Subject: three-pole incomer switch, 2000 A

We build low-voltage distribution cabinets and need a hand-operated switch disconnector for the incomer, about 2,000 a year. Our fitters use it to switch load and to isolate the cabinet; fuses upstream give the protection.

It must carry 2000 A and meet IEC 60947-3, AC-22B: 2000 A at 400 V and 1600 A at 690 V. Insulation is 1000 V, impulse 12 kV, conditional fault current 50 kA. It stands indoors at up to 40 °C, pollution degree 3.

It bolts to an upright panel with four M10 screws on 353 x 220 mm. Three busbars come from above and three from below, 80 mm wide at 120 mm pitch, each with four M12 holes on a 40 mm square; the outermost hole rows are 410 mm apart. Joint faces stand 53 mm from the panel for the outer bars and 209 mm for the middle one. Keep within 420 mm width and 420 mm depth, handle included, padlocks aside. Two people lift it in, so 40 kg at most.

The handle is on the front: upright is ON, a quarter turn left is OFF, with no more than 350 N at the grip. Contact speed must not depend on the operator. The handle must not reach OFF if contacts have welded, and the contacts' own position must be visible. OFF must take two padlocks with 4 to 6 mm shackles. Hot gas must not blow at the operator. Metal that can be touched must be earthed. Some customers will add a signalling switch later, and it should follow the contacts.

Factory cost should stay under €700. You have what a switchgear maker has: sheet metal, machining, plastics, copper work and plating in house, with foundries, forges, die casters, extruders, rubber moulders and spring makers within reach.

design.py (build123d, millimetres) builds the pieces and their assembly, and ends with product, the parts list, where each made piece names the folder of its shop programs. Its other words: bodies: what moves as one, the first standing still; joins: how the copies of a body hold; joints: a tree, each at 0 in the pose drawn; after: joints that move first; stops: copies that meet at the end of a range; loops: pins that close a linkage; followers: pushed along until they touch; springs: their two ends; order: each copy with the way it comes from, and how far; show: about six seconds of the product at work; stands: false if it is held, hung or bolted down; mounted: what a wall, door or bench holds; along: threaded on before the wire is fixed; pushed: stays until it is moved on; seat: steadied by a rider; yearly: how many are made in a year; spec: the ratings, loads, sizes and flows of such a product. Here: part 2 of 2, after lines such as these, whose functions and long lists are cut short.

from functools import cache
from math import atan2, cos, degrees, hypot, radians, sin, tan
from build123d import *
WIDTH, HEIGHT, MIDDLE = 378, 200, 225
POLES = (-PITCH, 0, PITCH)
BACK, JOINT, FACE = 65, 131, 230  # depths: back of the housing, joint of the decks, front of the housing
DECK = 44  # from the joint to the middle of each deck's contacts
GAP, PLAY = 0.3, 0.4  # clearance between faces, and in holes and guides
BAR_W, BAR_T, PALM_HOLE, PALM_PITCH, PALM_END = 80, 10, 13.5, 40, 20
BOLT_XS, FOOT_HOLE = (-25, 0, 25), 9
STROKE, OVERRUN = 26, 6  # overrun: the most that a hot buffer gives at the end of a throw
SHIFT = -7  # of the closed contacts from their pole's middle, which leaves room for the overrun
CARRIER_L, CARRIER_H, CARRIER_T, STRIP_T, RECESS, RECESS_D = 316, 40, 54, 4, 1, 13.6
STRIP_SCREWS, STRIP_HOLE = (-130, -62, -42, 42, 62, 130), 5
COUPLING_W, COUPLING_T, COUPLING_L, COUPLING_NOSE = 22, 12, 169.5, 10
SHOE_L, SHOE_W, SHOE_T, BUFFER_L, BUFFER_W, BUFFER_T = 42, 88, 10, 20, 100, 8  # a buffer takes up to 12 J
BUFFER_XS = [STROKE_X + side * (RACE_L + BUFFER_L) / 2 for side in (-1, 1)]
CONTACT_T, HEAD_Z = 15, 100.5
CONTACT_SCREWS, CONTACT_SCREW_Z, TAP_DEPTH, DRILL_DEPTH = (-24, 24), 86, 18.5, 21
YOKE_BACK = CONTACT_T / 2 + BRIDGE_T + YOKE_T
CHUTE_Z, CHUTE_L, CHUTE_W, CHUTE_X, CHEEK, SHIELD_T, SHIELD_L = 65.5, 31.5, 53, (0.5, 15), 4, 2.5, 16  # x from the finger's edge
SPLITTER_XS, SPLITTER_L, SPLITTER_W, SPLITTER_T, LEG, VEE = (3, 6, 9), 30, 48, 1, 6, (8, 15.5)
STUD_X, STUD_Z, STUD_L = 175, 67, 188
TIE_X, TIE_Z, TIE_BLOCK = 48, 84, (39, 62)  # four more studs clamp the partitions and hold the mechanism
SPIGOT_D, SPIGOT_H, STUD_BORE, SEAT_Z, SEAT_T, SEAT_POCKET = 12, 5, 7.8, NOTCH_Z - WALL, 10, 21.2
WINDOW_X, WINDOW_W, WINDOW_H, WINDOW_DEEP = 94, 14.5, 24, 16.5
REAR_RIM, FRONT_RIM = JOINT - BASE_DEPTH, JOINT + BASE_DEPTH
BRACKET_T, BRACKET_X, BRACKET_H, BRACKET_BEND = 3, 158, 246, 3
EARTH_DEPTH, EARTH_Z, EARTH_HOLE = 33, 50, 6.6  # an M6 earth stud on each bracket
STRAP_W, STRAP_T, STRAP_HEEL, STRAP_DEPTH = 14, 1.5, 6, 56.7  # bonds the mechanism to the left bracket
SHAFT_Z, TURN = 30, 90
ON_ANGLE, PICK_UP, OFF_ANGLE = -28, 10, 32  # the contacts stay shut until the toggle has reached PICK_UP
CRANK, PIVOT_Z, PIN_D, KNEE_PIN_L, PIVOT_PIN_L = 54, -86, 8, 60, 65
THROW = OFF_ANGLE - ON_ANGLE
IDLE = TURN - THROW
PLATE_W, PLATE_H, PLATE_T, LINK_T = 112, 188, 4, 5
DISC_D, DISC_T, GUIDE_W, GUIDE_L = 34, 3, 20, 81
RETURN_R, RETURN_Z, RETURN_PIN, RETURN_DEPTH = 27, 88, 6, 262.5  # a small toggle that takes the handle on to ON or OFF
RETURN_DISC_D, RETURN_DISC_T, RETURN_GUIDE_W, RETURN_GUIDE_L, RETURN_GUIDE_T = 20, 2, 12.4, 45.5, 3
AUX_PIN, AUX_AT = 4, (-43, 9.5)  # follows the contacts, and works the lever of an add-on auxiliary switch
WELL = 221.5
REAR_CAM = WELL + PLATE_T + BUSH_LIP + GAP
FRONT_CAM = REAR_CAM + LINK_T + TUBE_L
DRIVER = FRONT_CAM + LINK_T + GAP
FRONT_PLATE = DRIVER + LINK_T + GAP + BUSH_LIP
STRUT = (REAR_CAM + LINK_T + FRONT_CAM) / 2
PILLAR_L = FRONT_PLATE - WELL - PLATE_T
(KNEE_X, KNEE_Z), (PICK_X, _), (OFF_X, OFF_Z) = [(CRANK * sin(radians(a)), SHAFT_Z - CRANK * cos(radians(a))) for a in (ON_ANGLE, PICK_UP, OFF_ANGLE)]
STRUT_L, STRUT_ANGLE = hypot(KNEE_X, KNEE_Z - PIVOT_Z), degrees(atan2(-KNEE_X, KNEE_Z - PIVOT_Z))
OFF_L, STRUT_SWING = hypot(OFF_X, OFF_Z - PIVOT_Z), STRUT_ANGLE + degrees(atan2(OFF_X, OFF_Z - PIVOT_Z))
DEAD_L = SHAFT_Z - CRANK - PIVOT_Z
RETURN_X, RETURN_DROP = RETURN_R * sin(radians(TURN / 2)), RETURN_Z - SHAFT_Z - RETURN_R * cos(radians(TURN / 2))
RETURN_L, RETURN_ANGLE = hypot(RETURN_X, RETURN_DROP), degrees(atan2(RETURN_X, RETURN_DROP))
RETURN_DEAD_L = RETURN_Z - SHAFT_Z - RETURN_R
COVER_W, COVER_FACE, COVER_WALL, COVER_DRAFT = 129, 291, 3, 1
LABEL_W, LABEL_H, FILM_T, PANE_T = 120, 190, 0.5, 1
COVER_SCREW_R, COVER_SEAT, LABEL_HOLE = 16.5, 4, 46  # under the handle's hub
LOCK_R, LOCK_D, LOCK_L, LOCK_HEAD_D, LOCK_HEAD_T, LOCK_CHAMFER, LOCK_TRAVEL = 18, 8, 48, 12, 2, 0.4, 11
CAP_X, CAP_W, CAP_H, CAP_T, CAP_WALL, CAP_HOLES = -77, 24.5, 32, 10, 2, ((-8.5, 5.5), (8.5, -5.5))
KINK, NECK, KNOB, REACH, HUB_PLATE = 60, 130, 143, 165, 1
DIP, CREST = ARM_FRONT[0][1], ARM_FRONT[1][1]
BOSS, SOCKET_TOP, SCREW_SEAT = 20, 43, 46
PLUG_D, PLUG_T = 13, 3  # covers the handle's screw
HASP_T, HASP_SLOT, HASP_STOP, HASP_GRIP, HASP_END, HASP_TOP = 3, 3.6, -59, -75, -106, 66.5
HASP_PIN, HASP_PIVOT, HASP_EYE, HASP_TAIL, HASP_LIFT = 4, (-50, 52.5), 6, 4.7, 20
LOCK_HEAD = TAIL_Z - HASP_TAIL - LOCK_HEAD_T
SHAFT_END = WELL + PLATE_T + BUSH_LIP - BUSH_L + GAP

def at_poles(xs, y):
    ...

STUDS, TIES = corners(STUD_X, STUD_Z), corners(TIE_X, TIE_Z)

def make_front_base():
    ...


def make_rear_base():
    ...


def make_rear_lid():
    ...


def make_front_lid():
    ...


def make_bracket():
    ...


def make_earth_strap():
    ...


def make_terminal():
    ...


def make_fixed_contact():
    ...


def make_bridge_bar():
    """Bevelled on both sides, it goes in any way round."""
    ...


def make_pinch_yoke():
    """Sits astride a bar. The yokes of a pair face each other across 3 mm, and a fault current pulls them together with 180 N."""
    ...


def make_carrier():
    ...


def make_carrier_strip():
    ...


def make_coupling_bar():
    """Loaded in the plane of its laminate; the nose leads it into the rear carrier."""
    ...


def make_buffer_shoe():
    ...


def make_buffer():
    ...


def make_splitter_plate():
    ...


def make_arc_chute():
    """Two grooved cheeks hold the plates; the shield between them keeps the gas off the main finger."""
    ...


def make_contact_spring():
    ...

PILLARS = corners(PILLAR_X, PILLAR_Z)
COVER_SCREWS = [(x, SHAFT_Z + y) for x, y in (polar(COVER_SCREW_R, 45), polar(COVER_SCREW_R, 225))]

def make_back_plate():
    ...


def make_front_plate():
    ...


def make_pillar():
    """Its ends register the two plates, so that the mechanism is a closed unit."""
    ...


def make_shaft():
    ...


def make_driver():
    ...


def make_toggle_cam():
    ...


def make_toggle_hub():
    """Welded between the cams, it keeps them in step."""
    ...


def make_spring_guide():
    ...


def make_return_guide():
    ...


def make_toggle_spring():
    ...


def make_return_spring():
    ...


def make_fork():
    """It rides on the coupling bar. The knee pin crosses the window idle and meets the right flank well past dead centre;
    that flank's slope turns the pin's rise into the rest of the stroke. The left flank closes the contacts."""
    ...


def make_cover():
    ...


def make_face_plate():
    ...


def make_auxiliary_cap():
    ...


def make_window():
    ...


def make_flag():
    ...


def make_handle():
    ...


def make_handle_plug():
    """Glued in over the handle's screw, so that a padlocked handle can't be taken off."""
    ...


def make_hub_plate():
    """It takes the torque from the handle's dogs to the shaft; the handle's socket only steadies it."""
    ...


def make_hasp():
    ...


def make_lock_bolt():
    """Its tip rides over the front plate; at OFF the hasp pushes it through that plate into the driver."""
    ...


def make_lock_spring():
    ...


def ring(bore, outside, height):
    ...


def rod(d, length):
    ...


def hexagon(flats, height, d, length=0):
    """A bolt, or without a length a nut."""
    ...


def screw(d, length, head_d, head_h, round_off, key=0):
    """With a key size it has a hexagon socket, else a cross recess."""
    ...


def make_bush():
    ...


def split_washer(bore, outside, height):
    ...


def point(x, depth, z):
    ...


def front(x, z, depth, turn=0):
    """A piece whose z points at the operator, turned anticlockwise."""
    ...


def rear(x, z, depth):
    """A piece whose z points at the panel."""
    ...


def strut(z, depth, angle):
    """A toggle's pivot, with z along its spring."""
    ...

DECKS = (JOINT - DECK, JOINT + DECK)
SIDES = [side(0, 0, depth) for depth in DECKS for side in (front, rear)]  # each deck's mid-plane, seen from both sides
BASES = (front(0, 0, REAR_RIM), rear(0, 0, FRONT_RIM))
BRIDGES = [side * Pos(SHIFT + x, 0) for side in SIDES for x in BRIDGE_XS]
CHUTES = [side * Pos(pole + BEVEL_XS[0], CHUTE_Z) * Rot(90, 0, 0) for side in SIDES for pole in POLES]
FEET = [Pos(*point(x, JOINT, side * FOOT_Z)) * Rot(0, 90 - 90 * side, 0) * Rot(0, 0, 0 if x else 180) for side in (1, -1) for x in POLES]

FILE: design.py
BOLTS = [foot * Pos(x, y, BAR_T) for foot in FEET for y in (-DECK, DECK) for x in BOLT_XS]
SEATS = [place * Pos(x, y, SEAT_T) for place in BASES for x, y in at_poles(CONTACT_SCREWS, CONTACT_SCREW_Z)]
BRACKETS = [front(side * BRACKET_X, 0, 0, 90 - 90 * side) for side in (-1, 1)]
EARTHS = [place * Pos(BRACKET_T, -EARTH_Z, EARTH_DEPTH) * Rot(0, 90, 0) for place in BRACKETS]
NUTS = [*[rear(x, z, BACK - BRACKET_T - 1.6) for x, z in STUDS], *[place * Pos(0, 0, 6.8) for place in EARTHS],
        *[front(x, z, FACE + 1.5) for x, z in STUDS], *[rear(x, z, BACK - 1.5) for x, z in TIES], *[front(x, z, WELL + PLATE_T) for x, z in TIES],
        rear(-TIE_X, TIE_Z, STRAP_DEPTH - STRAP_T)]  # each on a spring washer
FRAME_SCREWS = [side(x, z, depth) for side, depth in ((rear, WELL), (front, FRONT_PLATE + PLATE_T)) for x, z in PILLARS]
SPRING_ENDS = [strut(PIVOT_Z, STRUT, STRUT_ANGLE) * Pos(0, 0, z) for z in (PIN_D / 2 + DISC_T, STRUT_L - PIN_D / 2 - DISC_T)]
RETURN_ENDS = [strut(RETURN_Z, RETURN_DEPTH, 180 + RETURN_ANGLE) * Pos(0, 0, z) for z in (RETURN_PIN / 2 + RETURN_DISC_T, RETURN_L - RETURN_PIN / 2 - RETURN_DISC_T)]
ALONG_STRUT, ALONG_RETURN = [KNEE_X / STRUT_L, 0, (KNEE_Z - PIVOT_Z) / STRUT_L], [RETURN_X / RETURN_L, 0, -RETURN_DROP / RETURN_L]
HANDLE = front(0, SHAFT_Z, COVER_FACE)

if __name__ == "__main__":
    terminal, contact, bridge, yoke, carrier, strip = make_terminal(), make_fixed_contact(), make_bridge_bar(), make_pinch_yoke(), make_carrier(), make_carrier_strip()
    bracket, chute, splitter, contact_spring, buffer = make_bracket(), make_arc_chute(), make_splitter_plate(), make_contact_spring(), make_buffer()
    cam, seat, return_seat, bush, pillar = make_toggle_cam(), ring(21, DISC_D, DISC_T), ring(13, RETURN_DISC_D, RETURN_DISC_T), make_bush(), make_pillar()
    bolt, washer, spring_washer = hexagon(13, 5.3, 8, 30), ring(8.4, 16, 1.6), split_washer(8.8, 14.8, 2)
    earth_bolt, small_spring_washer, conical_washer = hexagon(10, 4, 6, 20), split_washer(6.8, 11.8, 1.6), ring(6.4, 14, 1.5)
    stud, nut, large_washer, small_washer = rod(6, STUD_L), hexagon(10, 5.2, 6), ring(6.4, 20, 1.5), ring(6.4, 12, 1.6)
    contact_screw, strip_screw, cover_screw = screw(6, 25, 10, 6, 0.5, 5), screw(4.2, 16, 8, 3.5, 1.8), screw(4, 8, 8, 3.1, 1.6)
    button_screw, frame_washer = screw(5, 12, 9.5, 2.75, 2.4, 3), ring(5.3, 10, 1)
    assembly = Compound(children=[
        rear(0, 0, REAR_RIM) * make_rear_lid(),  # Rear lid-1
        BASES[0] * make_rear_base(),  # Rear base-1
        BASES[1] * make_front_base(),  # Front base-1
        front(0, 0, FRONT_RIM) * make_front_lid(),  # Front lid-1
        *[place * bracket for place in BRACKETS],  # Bracket
        *[front(x, z, FACE + 10) * stud for x, z in STUDS],  # Stud
        *[front(x, z, FACE + 4.5) * stud for x, z in TIES],  # Stud
        *[place * Pos(0, 0, -1.5) * large_washer for place in NUTS[6:14]],  # Large washer
        *[place * large_washer for place in SEATS],  # Large washer
        *[place * Pos(0, 0, -1.6) * small_washer for place in NUTS[:6]],  # Small washer
        *[place * small_spring_washer for place in NUTS],  # Small spring washer
        *[place * Pos(0, 0, 1.6) * nut for place in NUTS],  # Nut
        *[place * nut for place in EARTHS],  # Nut
        *[place * Pos(0, 0, -t) * Rot(180, 0, 0) * earth_bolt for place, t in zip(EARTHS, (BRACKET_T + STRAP_T, BRACKET_T))],  # Earth bolt
        rear(-BRACKET_X, TIE_Z, STRAP_DEPTH) * make_earth_strap(),  # Earth strap-1
        *[side * Pos(x, 0) * contact for side in SIDES for x in POLES],  # Fixed contact
        *[place * Pos(0, 0, 1.5) * conical_washer for place in SEATS],  # Conical washer
        *[place * Pos(0, 0, 3) * contact_screw for place in SEATS],  # Contact screw
        *[place * chute for place in CHUTES],  # Arc chute
        *[place * Pos(x - SPLITTER_T / 2, 0, CHUTE_L - SPLITTER_L) * Plane.YZ.location * splitter for place in CHUTES for x in SPLITTER_XS],  # Splitter plate
        *[front(SHIFT, 0, depth) * carrier for depth in DECKS],  # Carrier
        *[place * Pos(0, 0, CONTACT_T / 2) * bridge for place in BRIDGES],  # Bridge bar
        *[place * Pos(0, 0, YOKE_BACK) * Rot(180, 0, 90) * yoke for place in BRIDGES],  # Pinch yoke
        *[place * Pos(0, 0, YOKE_BACK) * contact_spring for place in BRIDGES],  # Contact spring
        *[side * Pos(SHIFT, 0, CARRIER_T / 2) * strip for side in SIDES],  # Carrier strip
        *[side * Pos(SHIFT + x, 0, CARRIER_T / 2 + STRIP_T) * strip_screw for side in SIDES for x in STRIP_SCREWS],  # Strip screw
        SIDES[2] * Pos(WINDOW_X - STROKE, 0, CARRIER_T / 2 + STRIP_T) * make_flag(),  # Flag-1
        front(WINDOW_X, 0, FACE - WINDOW_DEEP) * make_window(),  # Window-1
        Pos(*point(SHIFT, WELL - GAP, -COUPLING_T / 2)) * Rot(0, 0, 90) * make_coupling_bar(),  # Coupling bar-1
        front(SHIFT, 0, JOINT - SHOE_T / 2) * make_buffer_shoe(),  # Buffer shoe-1
        *[front(x, 0, JOINT - BUFFER_T / 2) * buffer for x in BUFFER_XS],  # Buffer
        *[foot * terminal for foot in FEET],  # Terminal
        *[place * washer for place in BOLTS],  # Washer
        *[place * Pos(0, 0, 1.6) * spring_washer for place in BOLTS],  # Spring washer
        *[place * Pos(0, 0, 3.6) * bolt for place in BOLTS],  # Terminal bolt
        front(0, 0, WELL - GAP - LINK_T) * make_fork(),  # Fork-1
        rear(*AUX_AT, WELL - GAP - LINK_T) * rod(AUX_PIN, 30),  # Auxiliary pin-1
        front(0, 0, WELL) * make_back_plate(),  # Back plate-1
        front(0, 0, FRONT_PLATE) * make_front_plate(),  # Front plate-1
        front(0, SHAFT_Z, WELL + PLATE_T) * bush,  # Bush-1
        rear(0, SHAFT_Z, FRONT_PLATE) * bush,  # Bush-2
        *[front(x, z, FRONT_PLATE - PILLAR_L / 2) * pillar for x, z in PILLARS],  # Pillar
        *[place * frame_washer for place in FRAME_SCREWS],  # Frame washer
        *[place * Pos(0, 0, 1) * button_screw for place in FRAME_SCREWS],  # Frame screw, thread lock
        rear(0, PIVOT_Z, WELL + GAP) * rod(PIN_D, PIVOT_PIN_L),  # Pivot pin-1
        front(KNEE_X, KNEE_Z, DRIVER + LINK_T - 1) * rod(PIN_D, KNEE_PIN_L),  # Knee pin-1
        *[front(0, SHAFT_Z, depth, ON_ANGLE) * cam for depth in (REAR_CAM, FRONT_CAM)],  # Toggle cam
        front(0, SHAFT_Z, REAR_CAM + LINK_T) * make_toggle_hub(),  # Toggle hub-1
        front(0, PIVOT_Z, STRUT - LINK_T / 2, STRUT_ANGLE) * make_spring_guide(),  # Spring guide-1
        *[place * Pos(0, 0, z) * seat for place, z in zip(SPRING_ENDS, (-DISC_T, 0))],  # Spring seat
        SPRING_ENDS[0] * make_toggle_spring(),  # Toggle spring-1
        front(0, SHAFT_Z, SHAFT_END) * make_shaft(),  # Shaft-1
        front(0, SHAFT_Z, DRIVER, -TURN / 2) * make_driver(),  # Driver-1
        front(RETURN_X, RETURN_Z - RETURN_DROP, DRIVER + LINK_T) * rod(RETURN_PIN, 28),  # Return pin-1
        rear(0, RETURN_Z, WELL + 1) * rod(RETURN_PIN, 60),  # Return pivot-1
        front(0, RETURN_Z, RETURN_DEPTH - RETURN_GUIDE_T / 2, 180 + RETURN_ANGLE) * make_return_guide(),  # Return guide-1
        *[place * Pos(0, 0, z) * return_seat for place, z in zip(RETURN_ENDS, (-RETURN_DISC_T, 0))],  # Return seat
        RETURN_ENDS[0] * make_return_spring(),  # Return spring-1
        front(0, 0, FACE) * make_cover(),  # Cover-1
        front(0, 0, COVER_FACE - FILM_T) * make_face_plate(),  # Face plate-1
        *[front(x, z, FRONT_PLATE + PLATE_T + COVER_SEAT) * cover_screw for x, z in COVER_SCREWS],  # Cover screw, nylon patch
        front(CAP_X, 0, FACE, 180) * make_auxiliary_cap(),  # Auxiliary cap-1
        HANDLE * Pos(0, 0, HUB_PLATE) * make_hub_plate(),  # Hub plate-1
        HANDLE * make_handle(),  # Handle-1
        HANDLE * Pos(0, 0, SCREW_SEAT) * button_screw,  # Handle screw, thread lock-1
        HANDLE * Pos(0, 0, DIP - PLUG_T) * make_handle_plug(),  # Handle plug-1
        HANDLE * Pos(-HASP_T / 2, 0) * Plane.YZ.location * make_hasp(),  # Hasp-1
        HANDLE * Pos(15, *HASP_PIVOT) * Rot(0, 90, 0) * rod(HASP_PIN, 30),  # Hasp pin-1
        HANDLE * Pos(0, -LOCK_R, LOCK_HEAD) * make_lock_bolt(),  # Lock bolt-1
        HANDLE * Pos(0, -LOCK_R, HUB_PLATE + LINK_T) * make_lock_spring(),  # Lock spring-1
    ])


def made(name, material, finish):
    return {name: {"folder": name.lower().replace(" ", "_"), "material": material, "finish": finish}}


def copies(name, first, last):
    return [f"{name}-{n}" for n in range(first, last + 1)]


def put(names, way=None, travel=None):
    step = {"put": [names] if isinstance(names, str) else names}
    return step | {"from": way, "travel": travel} if way else step


FORWARD, BACKWARD = [0, -1, 0], [0, 1, 0]
GREY, YELLOW_ZINC = "#b9c0cf plastic", "#a8a070 zinc steel"


def deck_steps(n, name, outward):
    """Deck n: the contacts are screwed down in a jig that stands on the spigots. The carrier is loaded from both sides, dropped in open and slid shut."""
    inward, loading = [-v for v in outward], []
    for side, way in ((2 * n, FORWARD), (2 * n + 1, BACKWARD)):
        loading += [*[put(copies(piece, 6 * side + 1, 6 * side + 6), way, 30) for piece in ("Bridge bar", "Pinch yoke", "Contact spring")],
                    put(f"Carrier strip-{side + 1}", way, 10), put(copies("Strip screw", 6 * side + 1, 6 * side + 6), way, 20)]
    chutes = [{"group": f"chute {k}", "steps": [put(f"Arc chute-{k}"), put(copies("Splitter plate", 3 * k - 2, 3 * k), [0, 0, 1 if (k - 1) // 3 % 2 else -1], 35)]}
              for k in range(6 * n + 1, 6 * n + 7)]
    return [put(name), put(copies("Fixed contact", 6 * n + 1, 6 * n + 6), outward, 20), put(copies("Large washer", 12 * n + 9, 12 * n + 20), inward, 35),
            *[put(copies(piece, 12 * n + 1, 12 * n + 12), inward, 50) for piece in ("Conical washer", "Contact screw")],
            {"group": f"carrier {n + 1}", "steps": [put(f"Carrier-{n + 1}"), *loading]},
            {"put": [f"@carrier {n + 1}"], "path": [[STROKE, 0, 0], [60 * v for v in outward]]},
            *chutes, *[put("@" + chute["group"], outward, 60) for chute in chutes]]


def terminal_steps(n, way):
    return [put(copies("Terminal", 3 * n + 1, 3 * n + 3), way, 20), *[put(copies(name, 18 * n + 1, 18 * n + 18), way, 110) for name in ("Washer", "Spring washer", "Terminal bolt")]]


def nut_steps(first, last, way, travel=20):
    return [put(copies(name, first, last), way, travel) for name in ("Small spring washer", "Nut")]


def earth_steps(n, way):
    return [put(f"Earth bolt-{n}", [-v for v in way], 25), put(f"Nut-{19 + n}", way, 20), put(f"Small washer-{4 + n}", way, 20), *nut_steps(4 + n, 4 + n, way)]


def frame_steps(first, way):
    return [put(copies(name, first, first + 3), way, 15) for name in ("Frame washer", "Frame screw, thread lock")]


def dowel(d, length, grams):
    return {"bought": f"hardened dowel pin {d} m6 x {length}, steel, ISO 8734", "material": "hardened steel, 60 HRC", "finish": "ground steel", "grams": grams}


product = {
    "name": "Three-pole 2000 A switch disconnector",
    "yearly": 2000,
    "pieces": {
        **made("Rear lid", "BMC", GREY), **made("Rear base", "BMC", GREY), **made("Front base", "BMC", GREY), **made("Front lid", "BMC", GREY),
        **made("Bracket", "mild steel S235", YELLOW_ZINC), **made("Earth strap", "copper ETP", "tin"),
        **made("Terminal", "copper ETP", "silver"), **made("Fixed contact", "copper ETP", "silver"), **made("Bridge bar", "copper ETP", "silver"),
        **made("Contact spring", "stainless steel 304", "stainless steel"), **made("Pinch yoke", "steel DC01", "nickel"),
        **made("Arc chute", "BMC", GREY), **made("Splitter plate", "steel DC01", "nickel"),
        **made("Carrier", "BMC", GREY), **made("Carrier strip", "GPO-3 laminate", "#d8d8d0 plastic"), **made("Coupling bar", "GPO-3 laminate", "#d8d8d0 plastic"),
        **made("Buffer shoe", "GPO-3 laminate", "#d8d8d0 plastic"), **made("Buffer", "rubber HNBR", "black rubber"),  # 90 Shore A
        **made("Flag", "PC V0", "green plastic"), **made("Window", "PC V0", "clear"),
        **made("Back plate", "structural steel S355", "zinc steel"), **made("Front plate", "structural steel S355", "zinc steel"),
        **made("Pillar", "free-cutting steel 11SMnPb30", "zinc steel"),
        **made("Shaft", "alloy steel 42CrMo4", "blackened steel"), **made("Driver", "steel C45", "blackened steel"),  # 42CrMo4 is used as sold, at 30 HRC
        **made("Toggle cam", "structural steel S355", "blackened steel"), **made("Toggle hub", "structural steel S355", "blackened steel"),
        **made("Fork", "steel C45", "blackened steel"), **made("Spring guide", "steel C45", "blackened steel"),
        **made("Toggle spring", "spring steel", "blackened steel"), **made("Return spring", "spring steel", "blackened steel"),
        **made("Return guide", "steel C45", "blackened steel"),
        **made("Cover", "PC-ABS V0", "#c0c8d4 plastic"), **made("Face plate", "PC V0", "#a3b0b0 plastic"), **made("Auxiliary cap", "PC-ABS V0", "#c0c8d4 plastic"),
        **made("Handle", "PA6-GF30", "black plastic"), **made("Handle plug", "PA6-GF30", "black plastic"), **made("Hub plate", "steel C45", "blackened steel"),
        **made("Hasp", "mild steel S235", "zinc steel"), **made("Lock bolt", "alloy steel 42CrMo4", "blackened steel"),
        **made("Lock spring", "stainless steel 304", "stainless steel"),
        "Stud": {"bought": f"ROD M6x{STUD_L}", "finish": YELLOW_ZINC},
        "Nut": {"bought": "ISO4032 M6", "finish": YELLOW_ZINC},
        "Large washer": {"bought": "large or penny washer M6, 20 x 1.5, zinc steel", "material": "mild steel", "finish": YELLOW_ZINC, "grams": 3.3},
        "Conical washer": {"bought": "conical spring washer M6, DIN 6796, 6.4 x 14 x 1.5", "material": "spring steel", "finish": "blackened steel", "grams": 1.4},
        "Terminal bolt": {"bought": "ISO4017 M8x30", "finish": YELLOW_ZINC},
        "Washer": {"bought": "ISO7089 M8", "finish": YELLOW_ZINC},
        "Spring washer": {"bought": "spring lock washer M8, DIN 127 B, 8.1 x 14.8 x 2", "material": "zinc steel", "finish": YELLOW_ZINC, "grams": 1.6},
        "Small washer": {"bought": "ISO7089 M6", "finish": YELLOW_ZINC},
        "Small spring washer": {"bought": "spring lock washer M6, DIN 127 B, 6.1 x 11.8 x 1.6", "material": "zinc steel", "finish": YELLOW_ZINC, "grams": 0.85},
        "Earth bolt": {"bought": "ISO4017 M6x20", "finish": YELLOW_ZINC},
        "Contact screw": {"bought": "ISO4762 M6x25"},
        "Strip screw": {"bought": "TAPPING 4.2x16"},
        "Frame screw, thread lock": {"bought": "ISO7380 M5x12", "finish": "blackened steel"},
        "Frame washer": {"bought": "ISO7089 M5"},
        "Cover screw, nylon patch": {"bought": "ISO7045 M4x8"},
        "Handle screw, thread lock": {"bought": "ISO7380 M5x12", "finish": "blackened steel"},
        "Pivot pin": dowel(PIN_D, PIVOT_PIN_L, 25.6), "Knee pin": dowel(PIN_D, KNEE_PIN_L, 23.6),
        "Return pivot": dowel(RETURN_PIN, 60, 13.3), "Return pin": dowel(RETURN_PIN, 28, 6.2),
        "Bush": {"bought": "steel-backed flanged bearing bush, ISO 3547, 16 x 18 x 12, flange 24", "material": "mild steel strip with sintered bronze and PTFE lining", "finish": "tin-plated steel", "grams": 6.3},
        "Spring seat": {"bought": "small-series washer ISO 7092 M20, 21 x 34 x 3, 300 HV", "material": "hardened steel", "finish": "blackened steel", "grams": 13},
        "Return seat": {"bought": "small-series washer ISO 7092 M12, 13 x 20 x 2, 300 HV", "material": "hardened steel", "finish": "blackened steel", "grams": 2.8},
        **{name: {"bought": "half-length taper grooved pin ISO 8745 4 x 30", "material": "mild steel", "finish": "blackened steel", "grams": 2.9} for name in ("Hasp pin", "Auxiliary pin")},
    },
    "bodies": {
        "housing": ["Rear base-1"],
        "handle": ["Shaft-1", "Driver-1", "Return pin-1", "Hub plate-1", "Handle-1", "Handle screw, thread lock-1", "Handle plug-1", "Hasp pin-1"],
        "toggle": ["Toggle cam-1", "Toggle cam-2", "Toggle hub-1", "Knee pin-1"],
        "guide": ["Spring guide-1", "Pivot pin-1", "Spring seat-1"],
        "seat": ["Spring seat-2", "Toggle spring-1"],
        "return guide": ["Return guide-1", "Return pivot-1", "Return seat-1"],
        "return seat": ["Return seat-2", "Return spring-1"],
        "carriers": ["Fork-1", "Auxiliary pin-1", "Coupling bar-1", "Buffer shoe-1", "Flag-1", *copies("Carrier", 1, 2), *copies("Carrier strip", 1, 4), *copies("Strip screw", 1, 24),
                     *copies("Bridge bar", 1, 24), *copies("Pinch yoke", 1, 24), *copies("Contact spring", 1, 24)],  # each bar floats on its spring, and sinks onto the carrier when open
        "hasp": ["Hasp-1"],
        "bolt": ["Lock bolt-1"],
    },
    "joins": [
        ["Bush-1", "Back plate-1", "press"], ["Bush-2", "Front plate-1", "press"], ["Pivot pin-1", "Spring guide-1", "press"],
        ["Return pivot-1", "Return guide-1", "press"], ["Return pin-1", "Driver-1", "press"], ["Auxiliary pin-1", "Fork-1", "press"],
        ["Toggle hub-1", "Toggle cam-1", "weld"], ["Toggle hub-1", "Toggle cam-2", "weld"],  # MAG fillets all round, on a mandrel
        ["Knee pin-1", "Toggle cam-1", "press"], ["Knee pin-1", "Toggle cam-2", "press"], ["Hasp pin-1", "Handle-1", "press"],
        ["Face plate-1", "Cover-1", "glue"], ["Window-1", "Front lid-1", "glue"], ["Flag-1", "Carrier strip-3", "glue"], ["Auxiliary cap-1", "Front lid-1", "glue"],
        ["Handle plug-1", "Handle-1", "glue"],
    ],
    "joints": [
        {"name": "toggle", "type": "hinge", "on": "housing", "moves": "toggle", "at": point(0, STRUT, SHAFT_Z), "axis": FORWARD, "range": [0, THROW]},
        {"name": "handle", "type": "hinge", "on": "toggle", "moves": "handle", "at": point(0, STRUT, SHAFT_Z), "axis": FORWARD,
         "range": [0, IDLE]},  # the shaft turns 90 in the frame's bushes and drives the toggle; this is its idle travel
        {"name": "guide", "type": "hinge", "on": "housing", "moves": "guide", "at": point(0, STRUT, PIVOT_Z), "axis": BACKWARD, "range": [0, STRUT_SWING]},
        {"name": "seat", "type": "slide", "on": "guide", "moves": "seat", "at": point(KNEE_X, STRUT, KNEE_Z), "axis": ALONG_STRUT, "range": [DEAD_L - STRUT_L - GAP, OFF_L - STRUT_L]},
        {"name": "return guide", "type": "hinge", "on": "housing", "moves": "return guide", "at": point(0, RETURN_DEPTH, RETURN_Z), "axis": BACKWARD, "range": [0, 2 * RETURN_ANGLE + 1]},
        {"name": "return seat", "type": "slide", "on": "return guide", "moves": "return seat", "at": list(RETURN_ENDS[1].position), "axis": ALONG_RETURN, "range": [RETURN_DEAD_L - RETURN_L - GAP, 0]},
        {"name": "carriers", "type": "slide", "on": "housing", "moves": "carriers", "at": point(0, DECKS[1], 0), "axis": [1, 0, 0], "range": [0, STROKE]},  # and briefly on into a buffer
        {"name": "hasp", "type": "hinge", "on": "handle", "moves": "hasp", "at": list((HANDLE * Pos(0, *HASP_PIVOT)).position), "axis": [-1, 0, 0], "range": [0, HASP_LIFT], "after": {"toggle": THROW, "carriers": STROKE, "handle": IDLE}},
        {"name": "bolt", "type": "slide", "on": "handle", "moves": "bolt", "at": point(0, COVER_FACE, SHAFT_Z - LOCK_R), "axis": BACKWARD, "range": [0, LOCK_TRAVEL]},
    ],
    "loops": [{"between": ["guide", "toggle"], "type": "slot", "at": point(KNEE_X, STRUT, KNEE_Z), "axis": FORWARD, "along": ALONG_STRUT}],
    "followers": [
        {"joint": "return guide", "between": ["Return guide-1", "Return pin-1"], "pushed": True},
        {"joint": "carriers", "between": ["Fork-1", "Knee pin-1"], "pushed": True},
        {"joint": "seat", "between": ["Spring seat-2", "Knee pin-1"], "toward": 1},
        {"joint": "return seat", "between": ["Return seat-2", "Return pin-1"], "toward": 1},
        {"joint": "bolt", "between": ["Lock bolt-1", "Hasp-1"], "toward": -1},
    ],
    "stops": [
        {"joint": "toggle", "at": 0, "between": ["Knee pin-1", "Back plate-1"]}, {"joint": "toggle", "at": THROW, "between": ["Knee pin-1", "Back plate-1"]},
        {"joint": "handle", "at": 0, "between": ["Driver-1", "Knee pin-1"]}, {"joint": "handle", "at": IDLE, "between": ["Driver-1", "Knee pin-1"]},
        {"joint": "carriers", "at": 0, "between": ["Buffer shoe-1", "Buffer-1"]}, {"joint": "carriers", "at": STROKE, "between": ["Buffer shoe-1", "Buffer-2"]},
        {"joint": "hasp", "at": 0, "between": ["Hasp-1", "Handle-1"]}, {"joint": "hasp", "at": HASP_LIFT, "between": ["Hasp-1", "Handle-1"]},
    ],
    "springs": [
        {"copy": "Toggle spring-1", "from": ["guide", list(SPRING_ENDS[0].position)], "to": ["seat", list(SPRING_ENDS[1].position)]},
        {"copy": "Return spring-1", "from": ["return guide", list(RETURN_ENDS[0].position)], "to": ["return seat", list(RETURN_ENDS[1].position)]},
        {"copy": "Lock spring-1", "from": ["handle", point(0, COVER_FACE + HUB_PLATE + LINK_T, SHAFT_Z - LOCK_R)], "to": ["bolt", point(0, COVER_FACE + LOCK_HEAD, SHAFT_Z - LOCK_R)]},
    ],
    "order": [
        *deck_steps(0, "Rear base-1", BACKWARD), put("Rear lid-1", BACKWARD, 50),
        put("Coupling bar-1", FORWARD, 90), put(copies("Buffer", 1, 2), FORWARD, 15), put("Buffer shoe-1", FORWARD, 100),
        {"group": "front deck", "steps": [*deck_steps(1, "Front base-1", FORWARD), put("Flag-1", FORWARD, 10)]}, put("@front deck", FORWARD, 95),
        {"group": "front lid", "steps": [put("Front lid-1"), put("Window-1", FORWARD, 20), put("Auxiliary cap-1", FORWARD, 10)]}, put("@front lid", FORWARD, 70),
        {"group": "fork", "steps": [put("Fork-1"), put("Auxiliary pin-1", BACKWARD, 35)]}, put("@fork", FORWARD, 20),
        {"group": "mechanism", "steps": [  # a fixture keeps the springs squeezed until the front plate is on
            put("Back plate-1"), put("Bush-1", FORWARD, 15), put(copies("Pillar", 1, 4), FORWARD, 10), *frame_steps(1, BACKWARD),
            {"group": "strut", "steps": [put("Spring guide-1"), put("Pivot pin-1", FORWARD, 40), *[put(name, ALONG_STRUT, 85) for name in ("Spring seat-1", "Toggle spring-1", "Spring seat-2")]]},
            {"group": "toggle", "steps": [put("Toggle cam-1"), put("Toggle hub-1", FORWARD, 10), put("Toggle cam-2", FORWARD, 10), put("Knee pin-1", FORWARD, 60),
                                          put("@strut", [-v for v in ALONG_STRUT], 40)]},
            put("@toggle", FORWARD, 70), put("Shaft-1", FORWARD, 70),
            {"group": "return strut", "steps": [put("Return guide-1"), put("Return pivot-1", BACKWARD, 30), *[put(name, ALONG_RETURN, 50) for name in ("Return seat-1", "Return spring-1", "Return seat-2")]]},
            put("@return strut", FORWARD, 70),
            {"group": "driver", "steps": [put("Driver-1"), put("Return pin-1", FORWARD, 30)]}, put("@driver", FORWARD, 90),
            {"group": "front plate", "steps": [put("Front plate-1"), put("Bush-2", BACKWARD, 15)]}, put("@front plate", FORWARD, 65), *frame_steps(5, FORWARD)]},
        put("@mechanism", FORWARD, 35), put(copies("Stud", 5, 8), BACKWARD, 195), *nut_steps(15, 18, FORWARD, 65), put(copies("Large washer", 5, 8), BACKWARD, 25), *nut_steps(11, 14, BACKWARD),
        {"group": "bracket 1", "steps": [put("Bracket-1"), put("Earth strap-1", [1, 0, 0], 10), *earth_steps(1, [-1, 0, 0])]}, put("@bracket 1", BACKWARD, 30), *nut_steps(19, 19, BACKWARD),
        {"group": "bracket 2", "steps": [put("Bracket-2"), *earth_steps(2, [1, 0, 0])]}, put("@bracket 2", BACKWARD, 30), put(copies("Stud", 1, 4), FORWARD, 195),
        *[{"put": copies(name, n, n + 1), "path": [[0, 15, 0], [x, 0, 0]]} for n, x in ((1, -30), (3, 30)) for name in ("Small washer", "Small spring washer", "Nut")],
        put(copies("Large washer", 1, 4), FORWARD, 15), *nut_steps(7, 10, FORWARD),
        *terminal_steps(0, [0, 0, 1]), *terminal_steps(1, [0, 0, -1]),
        put("Cover-1", FORWARD, 110), put("Face plate-1", FORWARD, 50), put(copies("Cover screw, nylon patch", 1, 2), FORWARD, 50),
        put("Hub plate-1", FORWARD, 50), put("Lock spring-1", FORWARD, 45), put("Lock bolt-1", FORWARD, 55),
        {"group": "handle", "steps": [put("Handle-1"), put("Hasp-1", BACKWARD, 70), put("Hasp pin-1", [1, 0, 0], 40)]}, put("@handle", FORWARD, 50),
        put("Handle screw, thread lock-1", FORWARD, 40), put("Handle plug-1", FORWARD, 20),
    ],
    "show": [{"move": move, "seconds": seconds} for move, seconds in (
        ({"handle": IDLE}, 0.5), ({"toggle": -ON_ANGLE}, 0.8), ({"toggle": PICK_UP - ON_ANGLE, "handle": IDLE - PICK_UP}, 0.1),
        ({"toggle": THROW, "carriers": STROKE, "handle": 0}, 0.15), ({"handle": IDLE}, 0.3),
        ({"hasp": HASP_LIFT}, 0.9), ({"hasp": 0}, 0.9),
        ({"handle": 0}, 0.5), ({"toggle": 1 - ON_ANGLE}, 0.8), ({"toggle": 0, "carriers": 0, "handle": IDLE}, 0.2), ({"handle": 0}, 0.3))],
    "stands": False,
    "mounted": copies("Bracket", 1, 2),
    "spec": {"volts": 690, "amps": 2000, "hz": 50, "ka": 50, "bil_kv": 12, "watts_lost": 350, "size": [WIDTH, None, 2 * MIDDLE],  # 50 kA behind fuses; at 690 V it breaks 1600 A
             "mates": [[name, "bar end 80"] for name in copies("Terminal", 1, 6)],
             "loads": [{"on": "Handle-1", "newtons": 300, "way": [1, 0, 0], "at": point(0, COVER_FACE + CREST, SHAFT_Z + KNOB)}],
             "work": [{"drive": "toggle", "by": "arm", "out": "carriers", "travel": STROKE, "newtons": 370}]},  # the bars' wiping friction
}
